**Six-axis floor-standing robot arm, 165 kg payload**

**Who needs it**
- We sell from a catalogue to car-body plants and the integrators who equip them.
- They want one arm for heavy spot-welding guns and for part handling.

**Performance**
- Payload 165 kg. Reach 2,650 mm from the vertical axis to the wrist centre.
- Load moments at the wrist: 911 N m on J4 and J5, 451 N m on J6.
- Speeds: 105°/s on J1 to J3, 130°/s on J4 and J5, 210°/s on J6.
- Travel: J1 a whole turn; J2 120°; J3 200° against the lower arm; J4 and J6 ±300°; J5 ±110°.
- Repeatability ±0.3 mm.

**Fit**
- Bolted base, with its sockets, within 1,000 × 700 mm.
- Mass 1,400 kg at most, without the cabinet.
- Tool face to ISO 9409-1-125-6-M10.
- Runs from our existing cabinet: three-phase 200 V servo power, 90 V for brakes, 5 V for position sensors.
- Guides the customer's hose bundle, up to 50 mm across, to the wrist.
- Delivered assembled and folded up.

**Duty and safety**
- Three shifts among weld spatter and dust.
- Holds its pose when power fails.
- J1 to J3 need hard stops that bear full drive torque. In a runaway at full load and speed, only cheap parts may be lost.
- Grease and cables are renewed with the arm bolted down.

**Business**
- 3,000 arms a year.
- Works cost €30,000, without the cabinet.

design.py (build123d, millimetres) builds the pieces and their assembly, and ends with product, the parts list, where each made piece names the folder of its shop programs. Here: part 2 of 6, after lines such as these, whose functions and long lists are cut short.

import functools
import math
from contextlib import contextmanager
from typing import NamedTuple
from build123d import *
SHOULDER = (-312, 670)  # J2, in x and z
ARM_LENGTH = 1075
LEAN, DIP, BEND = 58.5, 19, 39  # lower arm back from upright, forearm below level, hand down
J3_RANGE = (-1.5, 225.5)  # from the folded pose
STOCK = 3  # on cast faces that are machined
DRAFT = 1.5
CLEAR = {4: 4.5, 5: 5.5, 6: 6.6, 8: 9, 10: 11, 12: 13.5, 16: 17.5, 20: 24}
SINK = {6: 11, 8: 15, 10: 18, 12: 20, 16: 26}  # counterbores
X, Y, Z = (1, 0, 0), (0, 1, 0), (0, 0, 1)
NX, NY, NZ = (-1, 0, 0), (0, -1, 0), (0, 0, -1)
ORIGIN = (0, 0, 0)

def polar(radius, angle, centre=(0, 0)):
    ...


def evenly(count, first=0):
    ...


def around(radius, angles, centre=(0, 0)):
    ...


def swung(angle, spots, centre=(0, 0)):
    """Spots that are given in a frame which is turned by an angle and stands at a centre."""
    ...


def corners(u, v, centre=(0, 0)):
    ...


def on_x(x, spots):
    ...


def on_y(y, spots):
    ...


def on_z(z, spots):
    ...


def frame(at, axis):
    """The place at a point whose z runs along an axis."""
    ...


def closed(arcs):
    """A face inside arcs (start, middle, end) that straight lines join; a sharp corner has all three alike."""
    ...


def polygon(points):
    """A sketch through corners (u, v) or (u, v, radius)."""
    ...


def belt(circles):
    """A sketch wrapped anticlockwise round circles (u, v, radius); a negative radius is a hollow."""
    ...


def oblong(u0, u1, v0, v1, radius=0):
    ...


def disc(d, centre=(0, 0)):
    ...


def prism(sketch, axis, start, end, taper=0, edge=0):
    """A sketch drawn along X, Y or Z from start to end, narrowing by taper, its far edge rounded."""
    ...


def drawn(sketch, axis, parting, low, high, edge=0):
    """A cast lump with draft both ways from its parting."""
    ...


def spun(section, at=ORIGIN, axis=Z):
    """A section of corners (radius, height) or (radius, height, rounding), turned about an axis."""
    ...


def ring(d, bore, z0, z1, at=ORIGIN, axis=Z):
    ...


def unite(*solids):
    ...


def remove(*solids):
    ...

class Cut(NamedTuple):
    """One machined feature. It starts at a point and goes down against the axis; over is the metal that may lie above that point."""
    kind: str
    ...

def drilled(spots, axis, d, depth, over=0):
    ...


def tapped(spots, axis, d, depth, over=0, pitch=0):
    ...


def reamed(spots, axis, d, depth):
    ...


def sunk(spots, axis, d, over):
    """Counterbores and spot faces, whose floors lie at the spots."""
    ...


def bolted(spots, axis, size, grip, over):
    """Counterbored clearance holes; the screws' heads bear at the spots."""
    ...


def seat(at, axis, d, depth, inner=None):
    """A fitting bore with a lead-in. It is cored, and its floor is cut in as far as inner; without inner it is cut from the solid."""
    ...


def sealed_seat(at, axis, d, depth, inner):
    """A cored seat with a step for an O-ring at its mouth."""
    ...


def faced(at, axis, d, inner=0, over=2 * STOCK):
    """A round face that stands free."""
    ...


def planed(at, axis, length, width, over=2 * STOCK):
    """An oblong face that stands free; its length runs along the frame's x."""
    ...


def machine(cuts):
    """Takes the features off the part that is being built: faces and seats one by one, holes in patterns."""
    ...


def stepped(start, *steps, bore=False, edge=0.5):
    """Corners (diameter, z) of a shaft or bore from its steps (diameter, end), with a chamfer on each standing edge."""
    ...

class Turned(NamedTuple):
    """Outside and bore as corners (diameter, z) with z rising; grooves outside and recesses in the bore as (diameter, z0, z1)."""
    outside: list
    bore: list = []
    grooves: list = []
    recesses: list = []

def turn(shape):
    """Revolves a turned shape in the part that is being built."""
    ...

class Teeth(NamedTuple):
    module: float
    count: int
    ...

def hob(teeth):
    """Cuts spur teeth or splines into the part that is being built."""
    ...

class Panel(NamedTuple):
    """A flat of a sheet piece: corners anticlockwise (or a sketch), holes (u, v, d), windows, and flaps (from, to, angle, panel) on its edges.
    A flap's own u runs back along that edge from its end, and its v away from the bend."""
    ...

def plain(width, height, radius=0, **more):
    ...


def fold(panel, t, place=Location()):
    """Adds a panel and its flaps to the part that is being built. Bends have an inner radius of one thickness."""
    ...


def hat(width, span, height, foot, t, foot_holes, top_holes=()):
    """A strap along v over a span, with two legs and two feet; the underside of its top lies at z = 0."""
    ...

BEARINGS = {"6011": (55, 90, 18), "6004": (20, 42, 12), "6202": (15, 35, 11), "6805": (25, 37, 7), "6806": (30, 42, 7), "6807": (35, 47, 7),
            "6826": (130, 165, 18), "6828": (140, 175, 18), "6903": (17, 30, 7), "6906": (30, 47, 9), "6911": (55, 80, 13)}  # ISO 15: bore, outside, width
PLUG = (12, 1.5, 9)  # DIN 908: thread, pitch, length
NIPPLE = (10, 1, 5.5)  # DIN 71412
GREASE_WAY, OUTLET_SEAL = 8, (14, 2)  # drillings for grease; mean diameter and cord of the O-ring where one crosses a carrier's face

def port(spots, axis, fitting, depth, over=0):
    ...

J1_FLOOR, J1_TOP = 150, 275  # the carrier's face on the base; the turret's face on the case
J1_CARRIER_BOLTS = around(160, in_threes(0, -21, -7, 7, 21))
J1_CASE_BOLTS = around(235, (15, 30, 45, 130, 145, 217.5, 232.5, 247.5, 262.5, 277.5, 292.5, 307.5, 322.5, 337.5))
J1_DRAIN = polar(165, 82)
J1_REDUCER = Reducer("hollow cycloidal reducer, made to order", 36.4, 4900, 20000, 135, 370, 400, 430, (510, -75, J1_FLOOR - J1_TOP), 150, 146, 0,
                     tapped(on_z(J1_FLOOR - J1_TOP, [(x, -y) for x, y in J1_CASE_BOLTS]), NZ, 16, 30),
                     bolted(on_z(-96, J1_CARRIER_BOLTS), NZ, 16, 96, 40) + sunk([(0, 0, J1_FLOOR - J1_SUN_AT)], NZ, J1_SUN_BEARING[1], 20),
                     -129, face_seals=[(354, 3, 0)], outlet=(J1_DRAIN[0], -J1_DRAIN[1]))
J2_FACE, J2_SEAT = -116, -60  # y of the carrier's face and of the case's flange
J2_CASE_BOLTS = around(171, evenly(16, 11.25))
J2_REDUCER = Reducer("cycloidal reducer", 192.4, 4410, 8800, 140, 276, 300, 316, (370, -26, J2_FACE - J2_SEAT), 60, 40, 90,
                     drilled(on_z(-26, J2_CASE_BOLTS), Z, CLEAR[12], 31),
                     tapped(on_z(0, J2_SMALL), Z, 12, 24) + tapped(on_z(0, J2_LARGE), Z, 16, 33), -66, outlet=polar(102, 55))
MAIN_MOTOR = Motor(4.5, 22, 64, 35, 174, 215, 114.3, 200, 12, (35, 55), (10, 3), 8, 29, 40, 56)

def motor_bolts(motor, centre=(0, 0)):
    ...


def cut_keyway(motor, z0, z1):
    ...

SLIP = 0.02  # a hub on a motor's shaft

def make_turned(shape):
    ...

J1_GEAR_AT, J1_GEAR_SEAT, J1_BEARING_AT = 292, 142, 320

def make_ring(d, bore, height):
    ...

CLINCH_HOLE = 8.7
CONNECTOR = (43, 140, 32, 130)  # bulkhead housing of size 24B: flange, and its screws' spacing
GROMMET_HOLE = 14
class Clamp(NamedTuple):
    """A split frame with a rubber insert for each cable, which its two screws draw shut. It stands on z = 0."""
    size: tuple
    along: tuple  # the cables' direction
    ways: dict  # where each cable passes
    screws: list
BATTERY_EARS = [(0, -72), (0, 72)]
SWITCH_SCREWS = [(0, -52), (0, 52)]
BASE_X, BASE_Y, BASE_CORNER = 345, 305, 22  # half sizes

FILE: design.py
FOOT, BASE_SIDE, BASE_DECK, BASE_BOSS = 36, 170, 200, 222  # heights
NOOK_X, NOOK_Y = 195, 185  # where the corner pockets begin
BASE_BOSS_D = 524
BASE_WALL = 11
ANCHORS = corners(228, 272) + corners(272, 226)  # M20 to the floor
BASE_EYES = corners(310, 273)
FORK_PAD_X, FORK_PAD_HOLES = -176, (73, 136)
PIPE_D, PIPE_BORE = 110, 98
PIPE_BOLTS = around(64, evenly(4, 45))
BOX_BOLTS = corners(140, 55, (0, 100))
HARNESS_WINDOW = (206, 80, 78)  # in the back wall: width, height, middle; the cable clamp passes it
SWITCH_AT = (315, -30, BASE_DECK + 2)
# The J1 stop is a lever that stands up through the front pad and tips from one buffer to the other, which allows the full turn
SWING_PIVOT, SWING_T, SWING_ANGLE = (-277, 0, 60), 40, 14
SWING_TOP, SWING_NECK, SWING_SHOULDER, SWING_WAIST, SWING_HUB = 192, 160, 112, 17, 26  # heights over the pivot; half widths
SWING_SLOT, CHEEK_LOW = (SWING_T + 2, 192), 28
DOWEL_D, STOP_DOWEL = 12, (20, 100)  # the second is its pivot
PIVOT_SCREW = (-315, 0, SWING_PIVOT[2] - STOP_DOWEL[0] / 2)  # where the tip of a screw in the front cheek locks that pin
# Each buffer is a mild steel tube. It bears the 52 kN of J1's peak torque; in a runaway it folds up by 40 mm under 115 kN, which takes the 4400 J
# of the stretched arm and its motor at full load and speed, and is then renewed
STOP_BUFFER, BUFFER_SCREW, BUFFER_GRIP = (40, 4, 60), 52, 3  # across, wall, long
BUFFER_AT = swung(-SWING_ANGLE, [(SWING_WAIST, SWING_NECK)])[0][0]  # where the lever's side meets it
BUFFER_FLOOR, BUFFER_POCKET = 168, 60
FRONT_PAD = 140  # half its width
SHEAR_PIN, PIN_IN_STOP = (16, 36), 16  # two take the blow off the screws of the J2 stop
PIN_SEAT, PIN_SOCKET = SHEAR_PIN[1] - PIN_IN_STOP - 1.3, PIN_IN_STOP - 1.3  # it is shut in between two blind holes, reamed as deep as its chamfers
EARTH_STUD = (-140, 100)  # in the connector box
# The mastering fixture is doweled and screwed to the front pad; with the tool flange set into it, it gives all six axes their zero
FIXTURE_DOWELS, FIXTURE_BOLTS = ([(-324, side * y) for side in (-1, 1)] for y in (40, 85))
DRAIN_PLUG = (J1_DRAIN[0], 282, 135)  # J1's grease outlet, sunk into the far side
SIDE_RELIEF = (336, 3)  # under each side, between the feet
BASE_CLAMP_AT, TRAY_BOLTS = (280, 0, 100), [(-45, 132), (45, 132)]  # it hangs under a tray that is screwed to the back wall
BASE_CLAMP = Clamp((30, 194, 50), X, {**{name: (0, y, 36) for name, y in (("J1", -50), ("J2", -26), ("J3", 0), ("J4", 20), ("J5", 36), ("J6", 52))},
                                      **{name: (0, 14 * k - 42, 14) for k, name in enumerate(("J1 signal", "J2 signal", "tool", "J3 signal", "J4 signal", "J5 signal", "J6 signal"))}}, [(0, -85), (0, 85)])
BASE_CLAMP_BOLTS = [(BASE_CLAMP_AT[0], y) for _, y in BASE_CLAMP.screws]


def base_cross(inset):
    x, y, nx, ny = BASE_X - inset, BASE_Y - inset, NOOK_X - inset, NOOK_Y - inset
    quarter = [(x, ny, 14), (nx, ny, 40 + inset), (nx, y, 14)]
    half = quarter + [(-u, v, r) for u, v, r in quarter[::-1]]
    return polygon(half + [(-u, -v, r) for u, v, r in half])


@functools.cache
def base_outside():
    x, y, c = BASE_X, BASE_Y, BASE_CORNER
    with BuildPart() as body:
        add(prism(base_cross(0), Z, -STOCK, BASE_SIDE, 1, 8))
        add(prism(polygon([(x, c - y), (x, y - c), (x - c, y), (c - x, y), (-x, y - c), (-x, c - y), (c - x, -y), (x - c, -y)]), Z, -STOCK, FOOT, 1.5, 3))
        add(spun([(0, BASE_SIDE - 60), (BASE_BOSS_D / 2 + 4, BASE_SIDE - 60), (BASE_BOSS_D / 2 + 4, BASE_SIDE), (0, BASE_SIDE)]) & prism(base_cross(0), Z, -STOCK, BASE_SIDE, 1))
        add(spun([(0, BASE_SIDE - 10), (BASE_BOSS_D / 2 + 17, BASE_SIDE - 10), (BASE_BOSS_D / 2 + 17, BASE_SIDE - 1), (BASE_BOSS_D / 2 + 3, BASE_SIDE, 13), (BASE_BOSS_D / 2, BASE_BOSS, 10), (0, BASE_BOSS)]))
        add(prism(oblong(200, x - 3.5, -150, 150, 14), Z, BASE_SIDE - 10, BASE_DECK, DRAFT, 6))  # deck behind the boss
        add(prism(oblong(SWITCH_AT[0] - 26, SWITCH_AT[0] + 20, SWITCH_AT[1] - 66, SWITCH_AT[1] + 66, 8), Z, BASE_DECK - 10, SWITCH_AT[2] + STOCK, DRAFT))
        pad = [(-232, FRONT_PAD, 14), (-316, FRONT_PAD, 14), (3.5 - x, 104, 14)]
        add(prism(polygon(pad + [(u, -v, r) for u, v, r in pad[::-1]]), Z, BASE_SIDE - 10, BASE_BOSS + STOCK, DRAFT))  # front pad
        for side in (-1, 1):
            add(prism(oblong(FORK_PAD_X - 16, FORK_PAD_X + 20, *sorted((side * (y - 30), side * (y + 3))), 5), Z, -STOCK, 156, 1, 3))
            remove(prism(oblong(-46, 52, *sorted((side * (y - 38), side * (y + 40))), 18), Z, BASE_SIDE + 6, BASE_SIDE - 18, 25))  # drain notch
        # the reducer's tub, whose floor falls away under the turning case
        rim, wall = J1_REDUCER.carrier / 2 + 7, J1_REDUCER.body / 2 + 7
        remove(spun([(0, J1_FLOOR + 4 + STOCK), (rim, J1_FLOOR + 4 + STOCK), (rim + 2, J1_FLOOR + 1, 2), (wall, J1_FLOOR + 1, 3), (wall + 2, BASE_BOSS + STOCK + 1), (0, BASE_BOSS + STOCK + 1)]))
    return body.part


def base_room():
    """The cored underside, open through the middle."""
    under = prism(base_cross(BASE_WALL + 1), Z, -STOCK, BASE_SIDE - 2 * BASE_WALL, 1.2, 8).fuse(prism(oblong(252, 326, -132, 132, 14), Z, 100, BASE_DECK - 18, 2, 8))
    tub = spun([(0, 130), (128, 130, 6), (140, 110, 6), (180, 110, 6), (192, 130, 6), (236, 134, 10), (240, BASE_SIDE), (0, BASE_SIDE)])
    way = spun([(0, 100), (PIPE_D / 2 - STOCK, 100), (PIPE_D / 2 - STOCK - 3, J1_FLOOR + 36), (0, J1_FLOOR + 36)])
    rib = prism(oblong(DRAIN_PLUG[0] - 18, DRAIN_PLUG[0] + 18, 116, BASE_SIDE, 8), Y, 150, BASE_Y)
    front, back = (SWING_PIVOT[0] + side * SWING_SLOT[0] / 2 for side in (-1, 1))
    bosses = [prism(oblong(*ends, -34, 34, 8), Z, BASE_SIDE - 2 * BASE_WALL + 2, CHEEK_LOW, DRAFT) for ends in ((-BASE_X, front), (back, back + 32))]  # the cheeks of the swing stop
    bosses += [prism(oblong(-52, 58, *sorted((side * 230, side * BASE_Y)), 8), Z, BASE_SIDE, BASE_SIDE - 18 - BASE_WALL, 3) for side in (-1, 1)]  # under the drain notches
    return under.cut(tub, rib, *bosses).fuse(way, prism(base_cross(BASE_WALL + 1), Z, -STOCK, -40, 3))


@functools.cache
def base_casting():
    with BuildPart() as casting:
        add(base_outside())
        remove(base_room())
    return casting.part


STOP_POCKET = (planed((SWING_PIVOT[0], 0, BUFFER_FLOOR), Z, BUFFER_POCKET, 2 * (BUFFER_AT + STOP_BUFFER[2]), BASE_BOSS - BUFFER_FLOOR)
               + planed((SWING_PIVOT[0], 0, BUFFER_FLOOR - 24), Z, *SWING_SLOT, 24))
BUFFER_THREADS = tapped([(SWING_PIVOT[0], side * (BUFFER_AT + BUFFER_SCREW), BUFFER_FLOOR) for side in (-1, 1)], Z, 6, 12)
BASE_CUTS = (planed(ORIGIN, NZ, 2 * BASE_X + 10, 2 * BASE_Y + 16)
             + seat((0, 0, J1_FLOOR + 4 + STOCK), Z, J1_REDUCER.carrier, 4 + STOCK, PIPE_D - 14)
             + sealed_seat((0, 0, J1_FLOOR), Z, PIPE_D, 12, PIPE_D - 12)
             + planed(SWITCH_AT, Z, 60, 140) + planed((-290, 0, BASE_BOSS), Z, 130, 2 * FRONT_PAD + 10)
             + [cut for side in (-1, 1) for cut in planed((0, side * (BASE_Y - 6), SIDE_RELIEF[1]), NZ, SIDE_RELIEF[0], 44, SIDE_RELIEF[1] + 1)]
             + tapped(on_z(J1_FLOOR, J1_CARRIER_BOLTS), Z, 16, 27) + tapped(on_z(J1_FLOOR, PIPE_BOLTS), Z, 6, 14)
             + tapped([(SWITCH_AT[0] + u, SWITCH_AT[1] + v, SWITCH_AT[2]) for u, v in SWITCH_SCREWS], Z, 6, 15)
             + tapped(on_z(BASE_BOSS, FIXTURE_BOLTS), Z, 12, 24) + reamed(on_z(BASE_BOSS, FIXTURE_DOWELS), Z, DOWEL_D, 16)
             + drilled([(*J1_DRAIN, J1_FLOOR)], Z, GREASE_WAY, J1_FLOOR - DRAIN_PLUG[2]) + sunk([DRAIN_PLUG], Y, 22, BASE_Y - DRAIN_PLUG[1]) + port([DRAIN_PLUG], Y, PLUG, 12)
             + drilled([DRAIN_PLUG], Y, PLUG[0] - PLUG[1], round(DRAIN_PLUG[1] - J1_DRAIN[1]))
             + STOP_POCKET + BUFFER_THREADS + reamed([(-BASE_X, *SWING_PIVOT[1:])], NX, STOP_DOWEL[0], 122) + tapped(on_z(CHEEK_LOW, [PIVOT_SCREW[:2]]), NZ, 8, 25)
             + drilled(on_z(0, ANCHORS), NZ, CLEAR[20], FOOT + 1) + sunk(on_z(FOOT - 3, ANCHORS), Z, 38, 4)
             + sunk(on_z(FOOT - 2, BASE_EYES), Z, 38, 3) + tapped(on_z(0, BASE_EYES), NZ, 16, FOOT + 4)
             + tapped([(FORK_PAD_X, -BASE_Y - 2, z) for z in FORK_PAD_HOLES], NY, 12, 24, 2)
             + tapped([(FORK_PAD_X, BASE_Y + 2, z) for z in FORK_PAD_HOLES], Y, 12, 24, 2)
             + planed((BASE_X - 4, 0, 105), X, 2 * BASE_Y + 10, 2 * 105 + 24)
             + planed((BASE_X - 32, 0, HARNESS_WINDOW[2]), X, *HARNESS_WINDOW[:2], 28)
             + tapped(on_x(BASE_X - 4, BOX_BOLTS + TRAY_BOLTS), X, 8, 16) + tapped(on_x(BASE_X - 4, [EARTH_STUD]), X, 6, 14))


def make_base():
    with BuildPart() as base:
        add(base_casting())
        machine(BASE_CUTS)
    return base.part


def swing_stop_panel():
    """Its sides flare from the waist by the angle at which it leans, so that the finger above and the buffer below both meet it squarely."""
    flared = lambda v: SWING_WAIST + abs(v - SWING_NECK) * math.tan(math.radians(SWING_ANGLE))
    side = [(SWING_HUB, -SWING_HUB, SWING_HUB - 4), (flared(SWING_SHOULDER), SWING_SHOULDER, 20), (SWING_WAIST, SWING_NECK, 10), (flared(SWING_TOP), SWING_TOP, 3)]
    return Panel(side + [(-u, v, r) for u, v, r in side[::-1]], [(0, 0, STOP_DOWEL[0] + 0.5)])


def make_swing_stop():
    with BuildPart() as stop:
        fold(swing_stop_panel(), SWING_T)
    return stop.part


STOP_BUFFER_CUTS = bolted([(BUFFER_SCREW, 0, BUFFER_GRIP - STOP_BUFFER[0] / 2)], Z, 6, BUFFER_GRIP, STOP_BUFFER[0] - BUFFER_GRIP)


def make_stop_buffer():
    d, wall, length = STOP_BUFFER
    with BuildPart() as buffer:
        add(ring(d, d - 2 * wall, 0, length, axis=X))
        machine(STOP_BUFFER_CUTS)
    return buffer.part


PIPE_FLANGE, PIPE_LENGTH = 8, 216
PIPE_TRACK = 180  # from here up it is hardened and ground for the lip seal, which comes over the long chamfer
CABLE_PIPE = Turned(stepped(-10, (PIPE_D - 0.16, 0), (146, PIPE_FLANGE), (PIPE_D + 2, PIPE_TRACK), (PIPE_D, PIPE_LENGTH), edge=1)[:-2] + [(PIPE_D, PIPE_LENGTH - 7), (PIPE_D - 5, PIPE_LENGTH)],
                    stepped(-10, (PIPE_BORE, PIPE_LENGTH), bore=True, edge=1))
PIPE_BUSH = Turned([(PIPE_BORE - 1, -14), (PIPE_BORE + 0.1, -12), (PIPE_BORE + 0.1, 0), (PIPE_D - 2, 0), (PIPE_D - 2, 3), (PIPE_D - 4, 4)],
                   [(PIPE_BORE - 3, -14), (PIPE_BORE - 5, -10), (PIPE_BORE - 5, -1), (PIPE_BORE - 3, 2), (PIPE_BORE + 2, 4)])  # keeps the cables off its rim
CABLE_PIPE_CUTS = drilled(on_z(0, PIPE_BOLTS), NZ, CLEAR[6], PIPE_FLANGE + 1)


def make_cable_pipe():
    with BuildPart() as pipe:
        turn(CABLE_PIPE)
        machine(CABLE_PIPE_CUTS)
    return pipe.part


# The connector box lies with its front wall on z = 0 and its back toward +z; u runs across the base and v up
BOX_T = 3
BOX_WIDTH, BOX_HEIGHT, BOX_DEPTH, BOX_LIFT = 520, 214, 91, 8
BOX_SIDE_SCREWS = (40, (77, 137))  # behind the front wall; heights
ARCH_AT, ARCH_SPAN, ARCH_HEIGHT, ARCH_T, ARCH_WIDTH = (411, -56), 206, 100, 6, 38
ARCH_FOOT, ARCH_HOLE = 28, 16  # from the bend
ARCH_SCREWS = [(ARCH_AT[0], ARCH_AT[1] + side * (ARCH_SPAN / 2 + 2 * ARCH_T + ARCH_HOLE)) for side in (-1, 1)]
BATTERY_AT = (394, 167)
BOX_NUTS = ARCH_SCREWS + [(BATTERY_AT[0] + u, BATTERY_AT[1] + v) for u, v in BATTERY_EARS]
BOX_FRONT = BASE_X - 4
GROMMET_AT = BOX_FRONT + 20
CONNECTORS_AT = [(-205, 105), (-140, 105), (110, 125), (200, 125)]  # power of J3 to J6, pulse coders, tool signals, power of J1 and J2
CONNECTOR_INSERTS = [("Modular power connector", "690 V, 3 contacts of 100 A, 9 of 40 A, 12 of 10 A and earth"), *[("Harness connector", "250 V, 108 contacts of 10 A and earth")] * 2,
                     ("Power connector", "690 V, 6 contacts of 100 A, 6 of 16 A and earth")]
CONNECTOR_SCREWS = [p for at in CONNECTORS_AT for p in corners(CONNECTOR[2] / 2, CONNECTOR[3] / 2, at)]


def box_panel():
    half, v0, v1, deep = BOX_WIDTH / 2 - 2 * BOX_T, BOX_LIFT + 2 * BOX_T, BOX_LIFT + BOX_HEIGHT - 2 * BOX_T, BOX_DEPTH - 2 * BOX_T
    r = BOX_T  # corner relief
    back, heights = BOX_SIDE_SCREWS

    def flap(width, ear, holes=()):
        """Past the bend it widens by an ear on each side, and so closes the corners."""
        return Panel([(0, 0), (width, 0), (width, 0.5), (width + ear, 0.5), (width + ear, deep), (-ear, deep), (-ear, 0.5), (0, 0.5)], list(holes))
    over, under = r + 2 * BOX_T, r + BOX_T - 0.2  # top and floor lap over the sides; the seams and reliefs get seam sealer before the paint
    top = flap(2 * (half - r), over, [(y + half - r, x - BOX_FRONT - 2 * BOX_T, size) for (x, y), size in [(at, CLINCH_HOLE) for at in BOX_NUTS] + [(BATTERY_AT, GROMMET_HOLE), ((GROMMET_AT, 0), GROMMET_HOLE)]])
    left = flap(v1 - v0 - 2 * r, under, [(z - v0 - r, back - 2 * BOX_T, CLEAR[6]) for z in heights])
    right = flap(v1 - v0 - 2 * r, under, [(v1 - r - z, back - 2 * BOX_T, CLEAR[6]) for z in heights])
    wall = [(r - half, v0), (half - r, v0), (half - r, v0 + r), (half, v0 + r), (half, v1 - r), (half - r, v1 - r), (half - r, v1), (r - half, v1), (r - half, v1 - r), (-half, v1 - r), (-half, v0 + r), (r - half, v0 + r)]
    wide, high, middle = HARNESS_WINDOW
    window = [(u, v, 10) for u, v in ((-wide / 2, middle - high / 2), (wide / 2, middle - high / 2), (wide / 2, middle + high / 2), (-wide / 2, middle + high / 2))]
    return Panel(wall, [(y, z, CLEAR[8]) for y, z in BOX_BOLTS + TRAY_BOLTS] + [(*EARTH_STUD, CLEAR[6])], [window],
                 [(wall[3], wall[4], 90, right), (wall[9], wall[10], 90, left), (wall[0], wall[1], 90, flap(2 * (half - r), over)), (wall[6], wall[7], 90, top)])


def make_connector_box():
    with BuildPart() as box:
        fold(box_panel(), BOX_T)
    return box.part


PLATE_INSIDE = BOX_WIDTH / 2 - 2 * BOX_T - 0.1  # from the middle to each flap
PLATE_EDGES = (BOX_LIFT + BOX_T + 1.25, BOX_LIFT + BOX_HEIGHT - BOX_T - 1.25)  # the gaps squeeze the edge seals


def connector_plate_panel():
    """The plate's inner face lies on z = 0; its flaps reach forward inside the box."""
    half, (v0, v1) = PLATE_INSIDE - BOX_T, PLATE_EDGES
    back, heights = BOX_SIDE_SCREWS
    reach = BOX_DEPTH - back - 2 * BOX_T
    wall = [(-half, v0), (half, v0), (half, v1), (-half, v1)]
    holes = [(u, v, CLEAR[4]) for u, v in CONNECTOR_SCREWS]
    windows = [[(y - 18, z - 55, 3), (y + 18, z - 55, 3), (y + 18, z + 55, 3), (y - 18, z + 55, 3)] for y, z in CONNECTORS_AT]
    return Panel(wall, holes, windows, [(wall[1], wall[2], -90, plain(v1 - v0, reach + 12, 4, holes=[(v1 - z, reach, CLINCH_HOLE) for z in heights])),
                                        (wall[3], wall[0], -90, plain(v1 - v0, reach + 12, 4, holes=[(z - v0, reach, CLINCH_HOLE) for z in heights]))])


def make_connector_plate():
    with BuildPart() as plate:
        fold(connector_plate_panel(), BOX_T)
    return plate.part


TRAY_T, TRAY_FLANGE = 4, (120, 38)


def clamp_tray_panel():
    """The cables are clamped to it behind the robot; then it slides in through the window, and its flange is screwed to the box's front wall."""
    (wide, high), (front, _, level) = TRAY_FLANGE, BASE_CLAMP_AT
    bend, half = BOX_FRONT + BOX_T - TRAY_T, BASE_CLAMP.size[1] / 2
    side = [(bend, wide / 2), (bend - 10, wide / 2), (front + 18, half, 10), (front - 18, half, 6)]
    flange = plain(wide, high, 6, holes=[(wide / 2 - y, z - level - 2 * TRAY_T, CLEAR[8]) for y, z in TRAY_BOLTS])
    return Panel(side + [(u, -v, *r) for u, v, *r in side[::-1]], [(u, v, CLEAR[8]) for u, v in BASE_CLAMP_BOLTS], flaps=[((bend, -wide / 2), side[0], 90, flange)])


def make_clamp_tray():
    with BuildPart() as tray:
        fold(clamp_tray_panel(), TRAY_T)
    return tray.part


ARCH = hat(ARCH_WIDTH, ARCH_SPAN, ARCH_HEIGHT, ARCH_FOOT, ARCH_T, [(ARCH_WIDTH / 2, ARCH_HOLE, CLEAR[6])], [(0, -10, 9), (0, 20, 9)])


def make_hose_bracket():
    with BuildPart() as bracket:
        fold(ARCH, ARCH_T)
    return bracket.part


# ================================================================ turret
TABLE_D, TABLE_TOP = 560, 303
DOME_TOP, DECK_TOP = 358, 335
RING_D, RING_FACE, RING_HOLES = 476, -110, 440
J2_MOTOR_FACE, J1_MOTOR_FACE = 85, 392
CENTRE_TEETH, J1_PINION_TEETH = Teeth(2.5, 110, J1_GEAR_AT, 316), Teeth(2.5, 20, 76, 102)
J1_MOTOR_AT = (0, (CENTRE_TEETH.pitch_d + J1_PINION_TEETH.pitch_d) / 2)
J1_BEARING_SEAT = BEARINGS["6828"][2] + 0.5  # the outer ring floats, for the sun stands on its lower bearing
J1_BEARING_PLAY = 0.02  # its seat is bored H7 and greased, and slides over it as the turret is lowered
J1_RELIEF, J1_SEAL_AT, J1_SEAL = 164, 341, (PIPE_D, 130, 12)  # the relief clears the inner ring and the sun
TRUNNION, BALANCER_Y = (286, 650), -160
TRUNNION_GAP, TRUNNION_WALL = 143, 34  # from the balancer's middle to each wall; the wall at its boss
TRUNNION_D, CAP_D = 50, 96
CAP_BOLTS = around(38, evenly(4, 45))
SUPPORT_BOLTS = [(x, -266) for x in (-120, -45, 45, 120)]
SUPPORT_DOWELS = [(x, -266) for x in (-83, 83)]
DOG_BOLTS = around(270, (-140, -125, -110))
J2_STOP, STOP_BOLT_ANGLES, STOP_PIN_ANGLES = 247.5, (-15, 0, 15), (-7.5, 7.5)  # where the stop block sits on the ring; its screws and pins, from there
FINGER_AT, FINGER_BOLTS = 267.1, (-32, 32)  # the J1 stop's finger under the table, backed by the reducer's flange
J1_GREASE, J2_GREASE = around(126, (22, -40)), around(104, (270, 90), SHOULDER)  # inlet, vent; the outlets lie beyond the reducers
TABLE_RECESS = (216, 254, -58, -16)  # round three of the screws: radii, angles
TURRET_CLAMP_AT = (0, 14, 560)  # on the wall's far face
TURRET_CLAMP = Clamp((130, 24, 40), Y, {name: (x, 0, 19) for name, x in (("J2", -28), ("J1", -4), ("J1 signal", 14), ("J2 signal", 28))}, [(-54, 0), (54, 0)])
TURRET_CLAMP_BOLTS = [(x, TURRET_CLAMP_AT[2]) for x, _ in TURRET_CLAMP.screws]


@functools.cache
def turret_outside():
    sx, sz = SHOULDER
    r = TABLE_D / 2
    with BuildPart() as body:
        add(spun([(0, J1_TOP - STOCK), (r, J1_TOP - STOCK), (r, TABLE_TOP, 5), (176, TABLE_TOP + 7, 10), (158, DOME_TOP - 14, 14), (0, DOME_TOP + 2 * STOCK)]))
        add(prism(oblong(-154, 154, TABLE_TOP - 12, DECK_TOP + 2 * STOCK + 4, 6), Y, 0, -290, 1, 4))  # deck of the support
        add(prism(oblong(-98, 98, TABLE_TOP - 10, J1_MOTOR_FACE + 2 * STOCK, 6), Y, J1_MOTOR_AT[1] - 92, J1_MOTOR_AT[1] + 94, 1, 4))  # J1 motor's boss
        # the shoulder ring, its pedestal, and the wall that runs back to the far trunnion
        add(spun([(0, RING_FACE - STOCK), (RING_D / 2, RING_FACE - STOCK), (RING_D / 2 + 3, 0), (RING_D / 2 + 2, 24, 16), (140, 60, 20), (136, J2_MOTOR_FACE + STOCK), (0, J2_MOTOR_FACE + STOCK)], (sx, 0, sz), Y))
        pedestal = polygon([(-262, TABLE_TOP - 12, 6), (-118, TABLE_TOP - 12, 6), (-118, sz - 90, 6), (sx - 168, sz - 160, 6), (-296, 392, 120)])
        add(drawn(pedestal, Y, 0, RING_FACE + 8, 44, 5))
        wall = polygon([(-130, TABLE_TOP - 10), (168, TABLE_TOP - 10), (168, 420, 120), (356, 620, 60), (286, 800, 30), (0, 806, 100), (sx + 80, sz + 212), (-130, sz)])
        add(drawn(wall, Y, 0, -10, 10))
        add(drawn(disc(116, TRUNNION), Y, 0, -TRUNNION_WALL / 2 - STOCK, TRUNNION_WALL / 2 + STOCK))
        add(prism(oblong(-68, 68, TURRET_CLAMP_AT[2] - 15, TURRET_CLAMP_AT[2] + 15, 8), Y, 0, TURRET_CLAMP_AT[1] + STOCK, 3))  # pad of the cable clamp
        inner, outer, first, last = TABLE_RECESS
        recess = closed([[polar(r, a) for a in (first, (first + last) / 2, last)[::way]] for r, way in ((outer, 1), (inner, -1))])
        remove(prism(recess.fillet_2d(16, recess.vertices()), Z, TABLE_TOP - 3, TABLE_TOP + 12))
        for low, high in ((-30, 0), (30, 0)):  # cable arch over the pipe, and a pocket in each side of the pedestal
            remove(prism(polygon([(-84, DOME_TOP + 7, 8), (84, DOME_TOP + 7, 8), (84, 500, 60), (-84, 500, 60)]), Y, low, high, 3))
        for outer, floor in ((RING_FACE + 7, -14), (45, 14)):
            remove(prism(polygon([(-242, 326, 12), (-186, 326, 20), (-142, 364, 20), (-142, 486, 10), (-204, 444, 100), (-284, 420, 10)]), Y, outer, floor, 3))
    return body.part


def turret_rooms():
    """The cored grease rooms of J1 and J2."""
    sx, sz = SHOULDER
    pilot, step = J1_REDUCER.body / 2 - STOCK, J1_BEARING_AT + BEARINGS["6828"][2] - STOCK
    j1 = spun([(0, J1_TOP - 30), (pilot, J1_TOP - 30), (pilot, J1_TOP + 7), (190, J1_TOP + 13), (152, J1_TOP + 14), (146, J1_BEARING_AT), (84, J1_BEARING_AT), (84, step), (58, step), (58, DOME_TOP + 30), (0, DOME_TOP + 30)])
    pinion = spun([(0, J1_TOP), (40, J1_TOP), (40, 304), (66, 330, 6), (66, 372, 8), (50, 378), (50, J1_MOTOR_FACE + 30), (0, J1_MOTOR_FACE + 30)], (*J1_MOTOR_AT, 0))
    flange, body = J2_REDUCER.flange[0] / 2 + 2 - STOCK, J2_REDUCER.body / 2 - STOCK
    j2 = spun([(0, RING_FACE - 30), (flange, RING_FACE - 30), (flange, J2_SEAT - STOCK), (body, J2_SEAT - STOCK), (body, -26), (226, -26, 10), (226, 13, 10), (128, 45, 10), (112, 53), (54, 53), (54, J2_MOTOR_FACE + 30), (0, J2_MOTOR_FACE + 30)], (sx, 0, sz), Y)
    return j1.fuse(pinion), j2


@functools.cache
def turret_casting():
    with BuildPart() as casting:
        add(turret_outside())
        remove(*turret_rooms())
    return casting.part

def turret_cuts():
    sx, sz = SHOULDER
    inner, outer = BALANCER_Y + TRUNNION_GAP, BALANCER_Y + TRUNNION_GAP + TRUNNION_WALL
    motor_at, on_deck = (*J1_MOTOR_AT, J1_MOTOR_FACE), lambda x, y: abs(x) < 160 and y < 0
    return (faced((0, 0, J1_TOP), NZ, TABLE_D + 4, J1_REDUCER.body - 10) + seat((0, 0, J1_TOP), NZ, J1_REDUCER.body, 10, 380)
            + seat((0, 0, J1_BEARING_AT), NZ, BEARINGS["6828"][1] + J1_BEARING_PLAY, J1_BEARING_SEAT, 110) + faced((0, 0, J1_SEAL_AT), NZ, J1_RELIEF, 110, 3)
            + drilled(on_z(J1_TOP, J1_CASE_BOLTS), NZ, CLEAR[16], 26) + tapped(on_z(J1_TOP, DOG_BOLTS), NZ, 8, 32)
            + tapped([(FINGER_AT, y, J1_TOP) for y in FINGER_BOLTS], NZ, 12, 34) + reamed([(FINGER_AT, 0, J1_TOP)], NZ, SHEAR_PIN[0], PIN_SEAT)
            + tapped(on_z(J1_TOP, around(266, (-17, -30, 22, 37))), NZ, 10, 34)
            + sunk(on_z(J1_TOP + 22, [p for p in J1_CASE_BOLTS if not on_deck(*p)]), Z, 28, 14) + sunk(on_z(J1_TOP + 22, [p for p in J1_CASE_BOLTS if on_deck(*p)]), Z, 28, 48)
            + planed((0, -256, DECK_TOP), Z, 324, 84, 10) + tapped(on_z(DECK_TOP, SUPPORT_BOLTS), Z, 16, 28) + reamed(on_z(DECK_TOP, SUPPORT_DOWELS), Z, DOWEL_D, 16)
            + planed(motor_at, Z, 204, 196, 8) + seat(motor_at, Z, MAIN_MOTOR.pilot, 8, 98) + tapped(on_z(J1_MOTOR_FACE, motor_bolts(MAIN_MOTOR, J1_MOTOR_AT)), Z, 12, 25)
            + seat((0, 0, J1_SEAL_AT), NZ, J1_SEAL[1], J1_SEAL[2], 110)
            + planed(TURRET_CLAMP_AT, Y, 150, 34, STOCK + 1) + tapped(on_y(TURRET_CLAMP_AT[1], TURRET_CLAMP_BOLTS), Y, 8, 18)
            + reamed(on_y(RING_FACE, around(RING_HOLES / 2, [J2_STOP + a for a in STOP_PIN_ANGLES], SHOULDER)), NY, SHEAR_PIN[0], PIN_SEAT)
            + faced((sx, RING_FACE, sz), NY, RING_D + 6, J2_REDUCER.flange[0] - 6) + seat((sx, RING_FACE, sz), NY, J2_REDUCER.flange[0] + 4, J2_SEAT - RING_FACE, J2_REDUCER.body - 10)
            + seat((sx, J2_SEAT, sz), NY, J2_REDUCER.body, 36, J2_REDUCER.body - 2 * STOCK)
            + tapped([(sx + u, J2_SEAT, sz + v) for u, v in J2_CASE_BOLTS], NY, 12, 24) + tapped(on_y(RING_FACE, around(RING_HOLES / 2, evenly(24, 7.5), SHOULDER)), NY, 12, 22)
            + faced((TRUNNION[0], inner, TRUNNION[1]), NY, 122) + faced((TRUNNION[0], outer, TRUNNION[1]), Y, 122)
            + seat((TRUNNION[0], outer, TRUNNION[1]), Y, TRUNNION_D, TRUNNION_WALL + 1) + tapped([(TRUNNION[0] + u, outer, TRUNNION[1] + v) for u, v in CAP_BOLTS], Y, 8, 18)
            + faced((sx, J2_MOTOR_FACE, sz), Y, 280, 100) + seat((sx, J2_MOTOR_FACE, sz), Y, MAIN_MOTOR.pilot, 33, 108) + tapped(on_y(J2_MOTOR_FACE, motor_bolts(MAIN_MOTOR, SHOULDER)), Y, 12, 25)
            + port(on_y(J2_MOTOR_FACE, J2_GREASE[:1]), Y, NIPPLE, 36) + port(on_y(J2_MOTOR_FACE, J2_GREASE[1:]), Y, PLUG, 36)
            + sunk(on_z(DOME_TOP - 14, J1_GREASE), Z, 22, 14) + port(on_z(DOME_TOP - 14, J1_GREASE[:1]), Z, NIPPLE, 28) + port(on_z(DOME_TOP - 14, J1_GREASE[1:]), Z, PLUG, 28))


def make_turret():
    with BuildPart() as turret:
        add(turret_casting())
        machine(turret_cuts())
    return turret.part


SUPPORT_IN = BALANCER_Y - TRUNNION_GAP
SUPPORT_OUT = SUPPORT_IN - TRUNNION_WALL
SUPPORT_FACE, SUPPORT_FOOT = SUPPORT_OUT + 5, 26
SUPPORT_PADS = [(-90, -56, 358, 434, [(-74, 372), (-74, 413)]), (176, 206, 356, 430, [(192, 373), (192, 415)]), (22, 116, 472, 524, [(44, 502), (96, 502)])]
CLAMP_BOX_BOLTS = [(-143, 408), (-143, 461)]


@functools.cache
def support_casting():
    tx, tz = TRUNNION
    parting, low = SUPPORT_IN - 4, DECK_TOP - STOCK - 2
    plate = polygon([(-172, low, 8), (206, low, 4), (208, 402, 20), (326, 622, 40), (348, 726, 40), (-48, 578, 150), (-122, 526, 20), (-156, 506, 10), (-157, 436, 24), (-208, 432, 10), (-210, 372, 20)])
    with BuildPart() as casting:
        add(prism(plate, Y, parting, SUPPORT_FACE, 3, 4))
        add(prism(oblong(-150, 150, low, DECK_TOP + SUPPORT_FOOT + 4, 4), Y, parting, -222, 1))  # foot
        add(prism(polygon([(182, low + 1, 3), (205, low + 1, 3), (207, 403, 20), (262, 506, 4), (240, 514, 4), (182, 408, 20)]), Y, parting, -288, 3))  # rear web
        add(drawn(disc(116, TRUNNION), Y, parting, SUPPORT_OUT - STOCK, SUPPORT_IN + STOCK))
        add(prism(polygon([(214, 578, 20), (294, 578, 10), (318, 624, 36), (338, 714, 34), (208, 666, 10)]), Y, SUPPORT_FACE + 1, SUPPORT_FACE - 3, 30))  # land round the trunnion
        unite(*(prism(oblong(*pad[:4], 6), Y, SUPPORT_FACE + 2, SUPPORT_FACE - 5, 10, 1.5) for pad in SUPPORT_PADS))
        add(prism(oblong(-154, -130, 392, 478, 6), Y, SUPPORT_FACE + 2, SUPPORT_OUT - STOCK, 3))
    return casting.part


SUPPORT_CUTS = (planed((15, -280, DECK_TOP), NZ, 460, 130, 8) + drilled(on_z(DECK_TOP, SUPPORT_BOLTS), NZ, CLEAR[16], SUPPORT_FOOT + 6) + reamed(on_z(DECK_TOP, SUPPORT_DOWELS), NZ, DOWEL_D, 16)
                + sunk(on_z(DECK_TOP + SUPPORT_FOOT, SUPPORT_BOLTS), Z, 28, 6)
                + faced((TRUNNION[0], SUPPORT_IN, TRUNNION[1]), Y, 122) + faced((TRUNNION[0], SUPPORT_OUT, TRUNNION[1]), NY, 122) + planed((-144, SUPPORT_OUT, 435), NY, 40, 94)
                + seat((TRUNNION[0], SUPPORT_OUT, TRUNNION[1]), NY, TRUNNION_D, TRUNNION_WALL + 1) + tapped([(TRUNNION[0] + u, SUPPORT_OUT, TRUNNION[1] + v) for u, v in CAP_BOLTS], NY, 8, 18)
                + tapped(on_y(SUPPORT_OUT, CLAMP_BOX_BOLTS), NY, 8, 16) + tapped(on_y(SUPPORT_FACE - 5, SUPPORT_PADS[0][4] + SUPPORT_PADS[1][4]), NY, 8, 16)
                + tapped(on_y(SUPPORT_FACE - 5, SUPPORT_PADS[2][4]), NY, 10, 18) + tapped(on_y(SUPPORT_FACE, [(26, 432), (26, 453)]), NY, 12, 30))


def make_trunnion_support():
    with BuildPart() as support:
        add(support_casting())
        machine(SUPPORT_CUTS)
    return support.part


# The clamp box stands with its inner face on z = 0; u runs back and v up
CLAMP_BOX = [(-246, 388), (-130, 388), (-130, 510), (-246, 510)]
CLAMP_BOX_PANEL = Panel(CLAMP_BOX, [(u, v, CLEAR[8]) for u, v in CLAMP_BOX_BOLTS], flaps=[((-172, 510), (-246, 510), -90, plain(74, 72, 6, holes=[(28, 44, CLEAR[6])])),
                        (CLAMP_BOX[0], (-214, 388), -90, plain(32, 72, 6, holes=[(16, 24, 9), (16, 60, 9)]))])  # the harness is tied to the lower flap


def make_clamp_box():
    with BuildPart() as box:
        fold(CLAMP_BOX_PANEL, BOX_T)
    return box.part


DOG_T = 10
DOG_OUTLINE = [(*polar(r, angle), corner) for r, angle, corner in ((230, -103, 0), (230, -146, 0), (280, -146, 6), (300, -141, 20), (384, -136.6, 8), (384, -133, 8), (298, -127, 30), (300, -115, 200), (296, -103, 4))]
DOG = Panel(polygon(DOG_OUTLINE).cut(disc(J1_REDUCER.flange[0] + 2)), [(u, v, CLEAR[8]) for u, v in DOG_BOLTS])


def make_switch_dog():
    with BuildPart() as dog:
        fold(DOG, DOG_T)
    return dog.part


CENTRE_GEAR = Turned(stepped(CENTRE_TEETH.z0, (CENTRE_TEETH.tip_d, CENTRE_TEETH.z1), (152, J1_BEARING_AT)), stepped(CENTRE_TEETH.z0, (J1_GEAR_SEAT - 0.06, J1_BEARING_AT), bore=True))  # shrunk on


def make_centre_gear():
    with BuildPart() as gear:
        turn(CENTRE_GEAR)
        hob(CENTRE_TEETH)
    return gear.part


def pinion_blank(motor, teeth, hub, seat_at):
    """A pinion that stands on a motor's shaft, from the motor's face; a draw screw bears at seat_at."""
    (d, length), start = motor.shaft, 8
    root = teeth.pitch_d - 3 * teeth.module
    neck = [(root, length + 1.5, teeth.z0)] if hub > root else []  # where the hob runs out
    bore = [(d + SLIP, length), (CLEAR[motor.draw_screw], seat_at)] + [(SINK[motor.draw_screw], teeth.z1)] * (teeth.z1 > seat_at)
    return Turned(stepped(start, (hub, teeth.z0), (teeth.tip_d, teeth.z1)), stepped(start, *bore, bore=True), neck)


J1_PINION = pinion_blank(MAIN_MOTOR, J1_PINION_TEETH, 54, 92)


def make_pinion(blank, teeth, motor):
    with BuildPart() as pinion:
        turn(blank)
        hob(teeth)
        cut_keyway(motor, blank.outside[0][1], motor.shaft[1] - 3)
    return pinion.part


def make_j1_pinion():
    return make_pinion(J1_PINION, J1_PINION_TEETH, MAIN_MOTOR)


# The finger meets the swing stop on 24 x 28 mm, with 110 kN at most. Its screws are sunk, for the lever's head passes under them
FINGER, FINGER_NOSE, FINGER_FOOT, FINGER_GRIP = (96, 30, 50), 32, 19, 6.5  # long, wide, high; the nose's length; the height beside it, and under the screws
FINGER_BACK = 12  # from its holes to the side that lies against the reducer
FINGER_MIDDLE = FINGER_BACK - FINGER[1] / 2
FINGER_CUTS = ([cut for side in (-1, 1) for cut in planed((side * (FINGER_NOSE / 2 + 22), FINGER_MIDDLE, FINGER_FOOT), Z, 44, FINGER[1] + 22, FINGER[2] - FINGER_FOOT)]
               + bolted([(x, 0, FINGER_GRIP) for x in FINGER_BOLTS], Z, 12, FINGER_GRIP, FINGER_FOOT - FINGER_GRIP) + reamed([ORIGIN], NZ, SHEAR_PIN[0], PIN_SOCKET))


def make_stop_finger():
    with BuildPart() as finger:
        with Locations((0, FINGER_MIDDLE)):
            Box(*FINGER, align=(Align.CENTER, Align.CENTER, Align.MIN))
        machine(FINGER_CUTS)
    return finger.part


# In a runaway at full load, reach and speed it is upset, and is then renewed: by 23 mm for the 3900 J of J2, ending at 280 kN, and by 12 mm
# for the 1600 J of J3, ending at 165 kN
CRUSH_BLOCK, CRUSH_GRIP, CRUSH_THREAD = (50, 20, 45), 6, 12  # wide, thick, long; under its screw; the thread that this needs
CRUSH_BLOCK_CUTS = bolted([(0, 0, CRUSH_GRIP)], Z, 6, CRUSH_GRIP, CRUSH_BLOCK[2] - CRUSH_GRIP)
OVERRUN = 1.2  # degrees from the end of a range to its stop


def make_crush_block():
    with BuildPart() as block:
        Box(*CRUSH_BLOCK, align=(Align.CENTER, Align.CENTER, Align.MIN))
        machine(CRUSH_BLOCK_CUTS)
    return block.part


def crush_threads(places):
    return [cut for place in places for cut in tapped([tuple(place.position)], tuple(Plane(place).z_dir), 6, CRUSH_THREAD)]


# The block of J2 carries a crush block on each mitred end; its two pins and three screws shear at 500 kN
STOP_BLOCK, STOP_MITRE, STOP_RADIUS = (154, 50, 34), 28, 215  # long on its middle line, wide, high; that line from J2
STOP_BOLTS, STOP_PINS = (around(RING_HOLES / 2, [90 + a for a in angles], (0, -STOP_RADIUS)) for angles in (STOP_BOLT_ANGLES, STOP_PIN_ANGLES))
STOP_ENDS = [Pos(side * STOP_BLOCK[0] / 2, 0, CRUSH_BLOCK[1] / 2 + 1) * Rot(0, 0, -side * STOP_MITRE) * frame(ORIGIN, (side, 0, 0)) for side in (1, -1)]
STOP_PIN_HOLE = 16.1  # the pins are tight in the ring alone, so that both go into the block
STOP_BLOCK_CUTS = bolted(on_z(STOP_BLOCK[2] - 13, STOP_BOLTS), Z, 12, STOP_BLOCK[2] - 13, 13) + reamed(on_z(0, STOP_PINS), NZ, STOP_PIN_HOLE, PIN_SOCKET) + crush_threads(STOP_ENDS)


def stop_block_bar():
    long, wide, high = STOP_BLOCK
    slant = wide / 2 * math.tan(math.radians(STOP_MITRE))
    return prism(polygon([(slant - long / 2, -wide / 2), (long / 2 - slant, -wide / 2), (long / 2 + slant, wide / 2), (-slant - long / 2, wide / 2)]), Z, 0, high)


def make_stop_block():
    with BuildPart() as block:
        add(stop_block_bar())
        machine(STOP_BLOCK_CUTS)
    return block.part


# ================================================================ balancer: its axis is z, the trunnions lie on y, and x points down
CRANK = 228
BALANCER_D, BALANCER_FRONT, BALANCER_REAR, BALANCER_WALL = 280, -313, 206, 10
BALANCER_MOUTH = 232
COVER_T, COVER_PILOT, COVER_HEADS = 15, 3, 8
COVER_BOLTS = around(128, evenly(12, 15))
REAR_PLATE_D, REAR_PLATE_T = 180, 2
REAR_PLATE_BOLTS = around(73, evenly(3, 200))
JACK_THREADS = around(73, evenly(3, 20))  # M16, under the rear plate: three long screws push the piston until the eye meets the crank pin
LIFTING_BOSS = (-66, 62)
TRUNNION_BUSH = (TRUNNION_D, 56, 20)
BOSS_FACE = TRUNNION_GAP - 1


@functools.cache
def balancer_outside():
    r = BALANCER_D / 2
    with BuildPart() as body:
        add(spun([(0, BALANCER_FRONT - 9), (r, BALANCER_FRONT - 9), (r, BALANCER_REAR + 7, 54), (0, BALANCER_REAR + 7)]))
        for side in (Y, NY):
            add(spun([(0, 100), (62, 100), (47, BOSS_FACE + 6), (0, BOSS_FACE + 6)], axis=side))
        add(drawn(oblong(-BOSS_FACE - 4.5, BOSS_FACE + 4.5, BALANCER_FRONT - 6, BALANCER_REAR + 6), X, 0, -150, 150), mode=Mode.INTERSECT)
        add(prism(disc(46, LIFTING_BOSS), X, 90, 148, 4, 8))  # lifting boss
    return body.part


def balancer_room():
    r, mouth = BALANCER_D / 2 - BALANCER_WALL, BALANCER_MOUTH / 2
    return spun([(0, BALANCER_FRONT - 60), (mouth - STOCK, BALANCER_FRONT - 60), (mouth - STOCK, BALANCER_FRONT + 12), (mouth + 1, BALANCER_FRONT + 14), (mouth + 1, BALANCER_FRONT + 34), (r, BALANCER_FRONT + 70), (r, -80), (mouth + 1, -45), (mouth + 1, 45), (r, 80),
                 (r, BALANCER_REAR - 15, 28), (55, BALANCER_REAR - 15), (55, BALANCER_REAR + 70), (0, BALANCER_REAR + 70)])


@functools.cache
def balancer_casting():
    with BuildPart() as casting:
        add(balancer_outside())
        remove(balancer_room())
    return casting.part


BALANCER_CUTS = (faced((0, 0, BALANCER_FRONT), NZ, BALANCER_D + 4, 220, 7) + seat((0, 0, BALANCER_FRONT), NZ, BALANCER_MOUTH + 1, 15, BALANCER_MOUTH - 2 * STOCK - 1) + tapped(on_z(BALANCER_FRONT, COVER_BOLTS), NZ, 10, 21)
                 + faced((0, 0, BALANCER_REAR), Z, 250, 100, 7) + tapped(on_z(BALANCER_REAR, REAR_PLATE_BOLTS), Z, 8, 20) + tapped(on_z(BALANCER_REAR, JACK_THREADS), Z, 16, 21)
                 + tapped([(126, LIFTING_BOSS[0] - 20, LIFTING_BOSS[1])], NY, 8, 12, 2)
                 + [cut for side in (Y, NY) for at in [(0, side[1] * BOSS_FACE, 0)] for cut in faced(at, side, 104) + seat(at, side, TRUNNION_BUSH[1], TRUNNION_BUSH[2])])


def make_balancer_housing():
    with BuildPart() as housing:
        add(balancer_casting())
        machine(BALANCER_CUTS)
    return housing.part


ROD_D, ROD_THREAD, ROD_PITCH = 50, 36, 3
ROD_BUSH = (ROD_D, 56, 30)
# Preset and shot-peened, 71 N/mm together: 10 kN with the arm upright, 26 kN at full stretch. There they bear 750 MPa at most and, with their ground ends, are 37 mm from solid
# Wire, outside, active coils, free length, hand
SPRINGS = {"Outer spring": (22, 224, 8, 630, "right"), "Middle spring": (17, 174, 10, 600, "left"), "Inner spring": (13, 134, 12.5, 570, "right")}
SPRING_GRADE = "51CrV4, 1500 MPa"  # bar, coiled hot, quenched and tempered
SPRING_STEP = 8  # each spring stands so much higher than the next larger one, on that one's pilot
SPRING_PILOTS = [outside - 2 * wire - 1.5 for wire, outside, *_ in SPRINGS.values()]
GUIDE_START, GUIDE_END = 46, 140  # the rod's guide, from the cover's front
BALANCER_COVER = Turned(stepped(0, (BALANCER_D, COVER_T), (BALANCER_MOUTH + 0.94, COVER_T + COVER_PILOT), *zip(SPRING_PILOTS, (COVER_T + COVER_PILOT + SPRING_STEP, COVER_T + COVER_PILOT + 2 * SPRING_STEP, GUIDE_START + 14)), (76, GUIDE_END), edge=1),
                        stepped(0, (84, GUIDE_START), (ROD_BUSH[1], GUIDE_START + ROD_BUSH[2]), (ROD_D + 3, GUIDE_END - ROD_BUSH[2]), (ROD_BUSH[1], GUIDE_END), bore=True))
BALANCER_COVER_CUTS = bolted(on_z(COVER_HEADS, COVER_BOLTS), NZ, 10, COVER_T - COVER_HEADS, COVER_HEADS)
SPRING_SEAT = BALANCER_FRONT + COVER_PILOT


def make_balancer_cover():
    with BuildPart() as cover:
        turn(BALANCER_COVER)
        machine(BALANCER_COVER_CUTS)
    return cover.part


REAR_PLATE = Panel(disc(REAR_PLATE_D), [(u, v, CLEAR[8]) for u, v in REAR_PLATE_BOLTS] + [(0, 0, 6)])  # the middle hole vents it


def make_rear_plate():
    with BuildPart() as plate:
        fold(REAR_PLATE, REAR_PLATE_T)
    return plate.part


# The rod, from the middle of its eye
EYE_D, EYE_WIDTH, EYE_TAIL, ROD_TIP = 76, 52, 84, 38
EYE_BUSH = (40, 46, 50)
PISTON_AT, PISTON_T, PISTON_HUB = 538, 16, (-26, -6)
ROD_SEAT = tuple(PISTON_AT + z for z in PISTON_HUB)
ROD_NUT = (55, 36)  # DIN 985: across flats, high
ROD_END = ROD_SEAT[1] + ROD_NUT[1] + 2
ROD = Turned(stepped(ROD_TIP, (ROD_THREAD, EYE_TAIL), (ROD_D - 0.06, ROD_SEAT[0]), (ROD_THREAD + 3.96, ROD_SEAT[1] - 2), (ROD_THREAD, ROD_END), edge=2), grooves=[(31.6, EYE_TAIL - 7, EYE_TAIL), (31.6, ROD_SEAT[1] - 2, ROD_SEAT[1] + 4)])
ROD_THREADS = [(ROD_TIP, EYE_TAIL - 7), (ROD_END, ROD_SEAT[1] + 4)]
PISTON = Turned(stepped(PISTON_HUB[0], *zip(SPRING_PILOTS[::-1], (-2 * SPRING_STEP, -SPRING_STEP, 0)), (226, PISTON_T), edge=1), stepped(PISTON_HUB[0], (ROD_THREAD + 4, PISTON_HUB[1]), (80, PISTON_T), bore=True))


def make_balancer_rod():
    return make_turned(ROD)


def make_piston():
    return make_turned(PISTON)


def rod_eye_casting():
    outline = belt([(0, 0, EYE_D / 2), (22, EYE_TAIL + STOCK - 5, 6), (-22, EYE_TAIL + STOCK - 5, 6)])
    return drawn(outline, Y, 0, -EYE_WIDTH / 2, EYE_WIDTH / 2, 3)


ROD_EYE_CUTS = seat((0, -EYE_WIDTH / 2, 0), NY, EYE_BUSH[1], EYE_WIDTH + 1) + planed((0, 0, EYE_TAIL), Z, 70, 60) + sunk([(0, 0, ROD_TIP - 11)], Z, ROD_THREAD - ROD_PITCH, EYE_TAIL - ROD_TIP + 11) + [Cut("thread", (0, 0, EYE_TAIL), Z, ROD_THREAD, EYE_TAIL - ROD_TIP + 5, pitch=ROD_PITCH)]


def make_rod_eye():
    with BuildPart() as eye:
        add(rod_eye_casting())
        machine(ROD_EYE_CUTS[:-1])
        remove(ring(ROD_THREAD, 0, EYE_TAIL - ROD_EYE_CUTS[-1].depth, EYE_TAIL))
    return eye.part


CAP_T = 12
TRUNNION_PIN = Turned(stepped(-TRUNNION_WALL - TRUNNION_BUSH[2] + 1, (TRUNNION_D - 0.04, 0), (CAP_D, CAP_T), edge=1))
TRUNNION_PIN_CUTS = bolted(on_z(CAP_T - 6, CAP_BOLTS), Z, 8, CAP_T - 6, 6)


def make_trunnion_pin():
    with BuildPart() as pin:
        turn(TRUNNION_PIN)
        machine(TRUNNION_PIN_CUTS)
    return pin.part


CRANK_FACE, CRANK_GAP = -245, (BALANCER_Y - 29, BALANCER_Y + 29)
CRANK_BOLTS = around(28, evenly(3, 30))
CRANK_PIN = Turned(stepped(CRANK_FACE + 115, (EYE_BUSH[0] - 0.04, 0), (70, 8), edge=1))
CRANK_PIN_CUTS = drilled(on_z(8, CRANK_BOLTS), Z, CLEAR[6], 9)


def make_crank_pin():
    with BuildPart() as pin:
        turn(CRANK_PIN)
        machine(CRANK_PIN_CUTS)
    return pin.part


CRANK_AT = polar(CRANK, -LEAN, SHOULDER)
ROD_OUT = math.dist(CRANK_AT, TRUNNION)


def spring_inset(name):
    return list(SPRINGS).index(name) * SPRING_STEP


def spring_fitted(name):
    return PISTON_AT - ROD_OUT - SPRING_SEAT - 2 * spring_inset(name)


def make_spring(name):
    wire, outside, *_ = SPRINGS[name]
    return make_ring(outside, outside - 2 * wire, spring_fitted(name))


def make_outer_spring():
    return make_spring("Outer spring")


def make_middle_spring():
    return make_spring("Middle spring")


def make_inner_spring():
    return make_spring("Inner spring")


# ================================================================ lower arm: J2 at the origin, J3 on x, z toward its front
ELBOW = (ARM_LENGTH, 0)
SHOULDER_DISC, ELBOW_DISC = 200, 165  # radii
BEAM_BACK, BEAM_FRONT = -52, 200
ARM_PARTING, SHOULDER_FACE, ARM_FACE, BEAM_INSIDE = -228, -255, -290, -160  # y
ARM_WALL = 11
SHOULDER_FLOOR, ELBOW_FLOOR = -196, -262  # where the screws' heads bear
HUB_D, HUB_PILOT = 292, 4
SPOKE, BOSS_D = 32, 84
CHANNEL, CHANNEL_FLOOR = (185, 700, -14, 152), -278
WINDOW, BACK_WINDOW = (385, 670, 24, 122), (570, 720, 30, 130)
ARM_PADS, CHANNEL_PADS = corners(131, 105, (472, 69)), corners(105, 65, (458, 68))
STRAP_SPAN, STRAP_HEIGHT, STRAP_T = 74, 40, 2
ARM_STRAP = (284, 70)
ARM_STRAP_BOLTS = [(ARM_STRAP[0], ARM_STRAP[1] + side * (STRAP_SPAN / 2 + 2 * STRAP_T + 8)) for side in (-1, 1)]
RIM_HOLES = around(186, (106, 179, 250))
CHANNEL_HOLES = {6: [(225, 21), (225, 119)], 8: [(312, 21), (312, 119)]}
ELBOW_HOLE = (976, 148)
STRIKER_TOP, STRIKER_HALF = -113, 31  # y, and half the width, of the two faces that strike the crush blocks of J2
# Two bosses on the inner face carry the crush blocks of J3
STOP_DRAFT, FOLD_LUG_FACE, OPEN_LUG_AT = 2, 110, 76  # the casing's two lugs: the level of one's face, and the angle of the other's
CASING_TURN = DIP - (90 - LEAN)  # against the arm, as it stands
FOLD_TURN, OPEN_TURN = CASING_TURN - J3_RANGE[0] + OVERRUN, CASING_TURN - J3_RANGE[1] - OVERRUN + OPEN_LUG_AT  # where they strike
FOLD_BACK, OPEN_BACK = FOLD_LUG_FACE + 3.3 - CRUSH_BLOCK[2], 1.4 - CRUSH_BLOCK[2]  # the bosses' faces at their roots, with the draft of boss and lug
FOLD_BOSS = swung(FOLD_TURN, [(-274, FOLD_BACK), (-274, 6), (-226, 6), (-213, FOLD_BACK)], ELBOW)
OPEN_BOSS = swung(OPEN_TURN, [(198, OPEN_BACK), (198, -112), (238, -112), (238, OPEN_BACK)], ELBOW)


def on_boss(turn, u, v, y):
    """The place at a level y on a boss's drafted face, which looks along v."""
    (x, z), = swung(turn, [(u, v)], ELBOW)
    return Pos(x, ARM_PARTING, z) * Rot(0, -turn, 0) * Rot(-STOP_DRAFT, 0, 0) * Pos(0, y - ARM_PARTING, 0)


J3_STOPS = [on_boss(FOLD_TURN, -242, FOLD_BACK, -166), on_boss(OPEN_TURN, 209, OPEN_BACK, -193) * Rot(0, 0, 90)]


def j2_striker(lean, side):
    """The inner and the outer end of the face that lies on a crush block of J2 when the arm leans so far forward."""
    face = swung(-side * STOP_MITRE, [(side * CRUSH_BLOCK[2], v) for v in (-STRIKER_HALF, STRIKER_HALF)], (side * STOP_BLOCK[0] / 2, STOP_RADIUS))
    return swung(J2_STOP - 180 - lean, face)


ARM_CLAMP_AT = ((BACK_WINDOW[0] + BACK_WINDOW[1]) / 2, BEAM_INSIDE - 1, (BACK_WINDOW[2] + BACK_WINDOW[3]) / 2)  # over the back window
ARM_CABLES = ("J3 signal", "J3", "J4", "J4 signal", "J5", "J5 signal", "J6", "J6 signal", "tool")  # as they lie in two layers
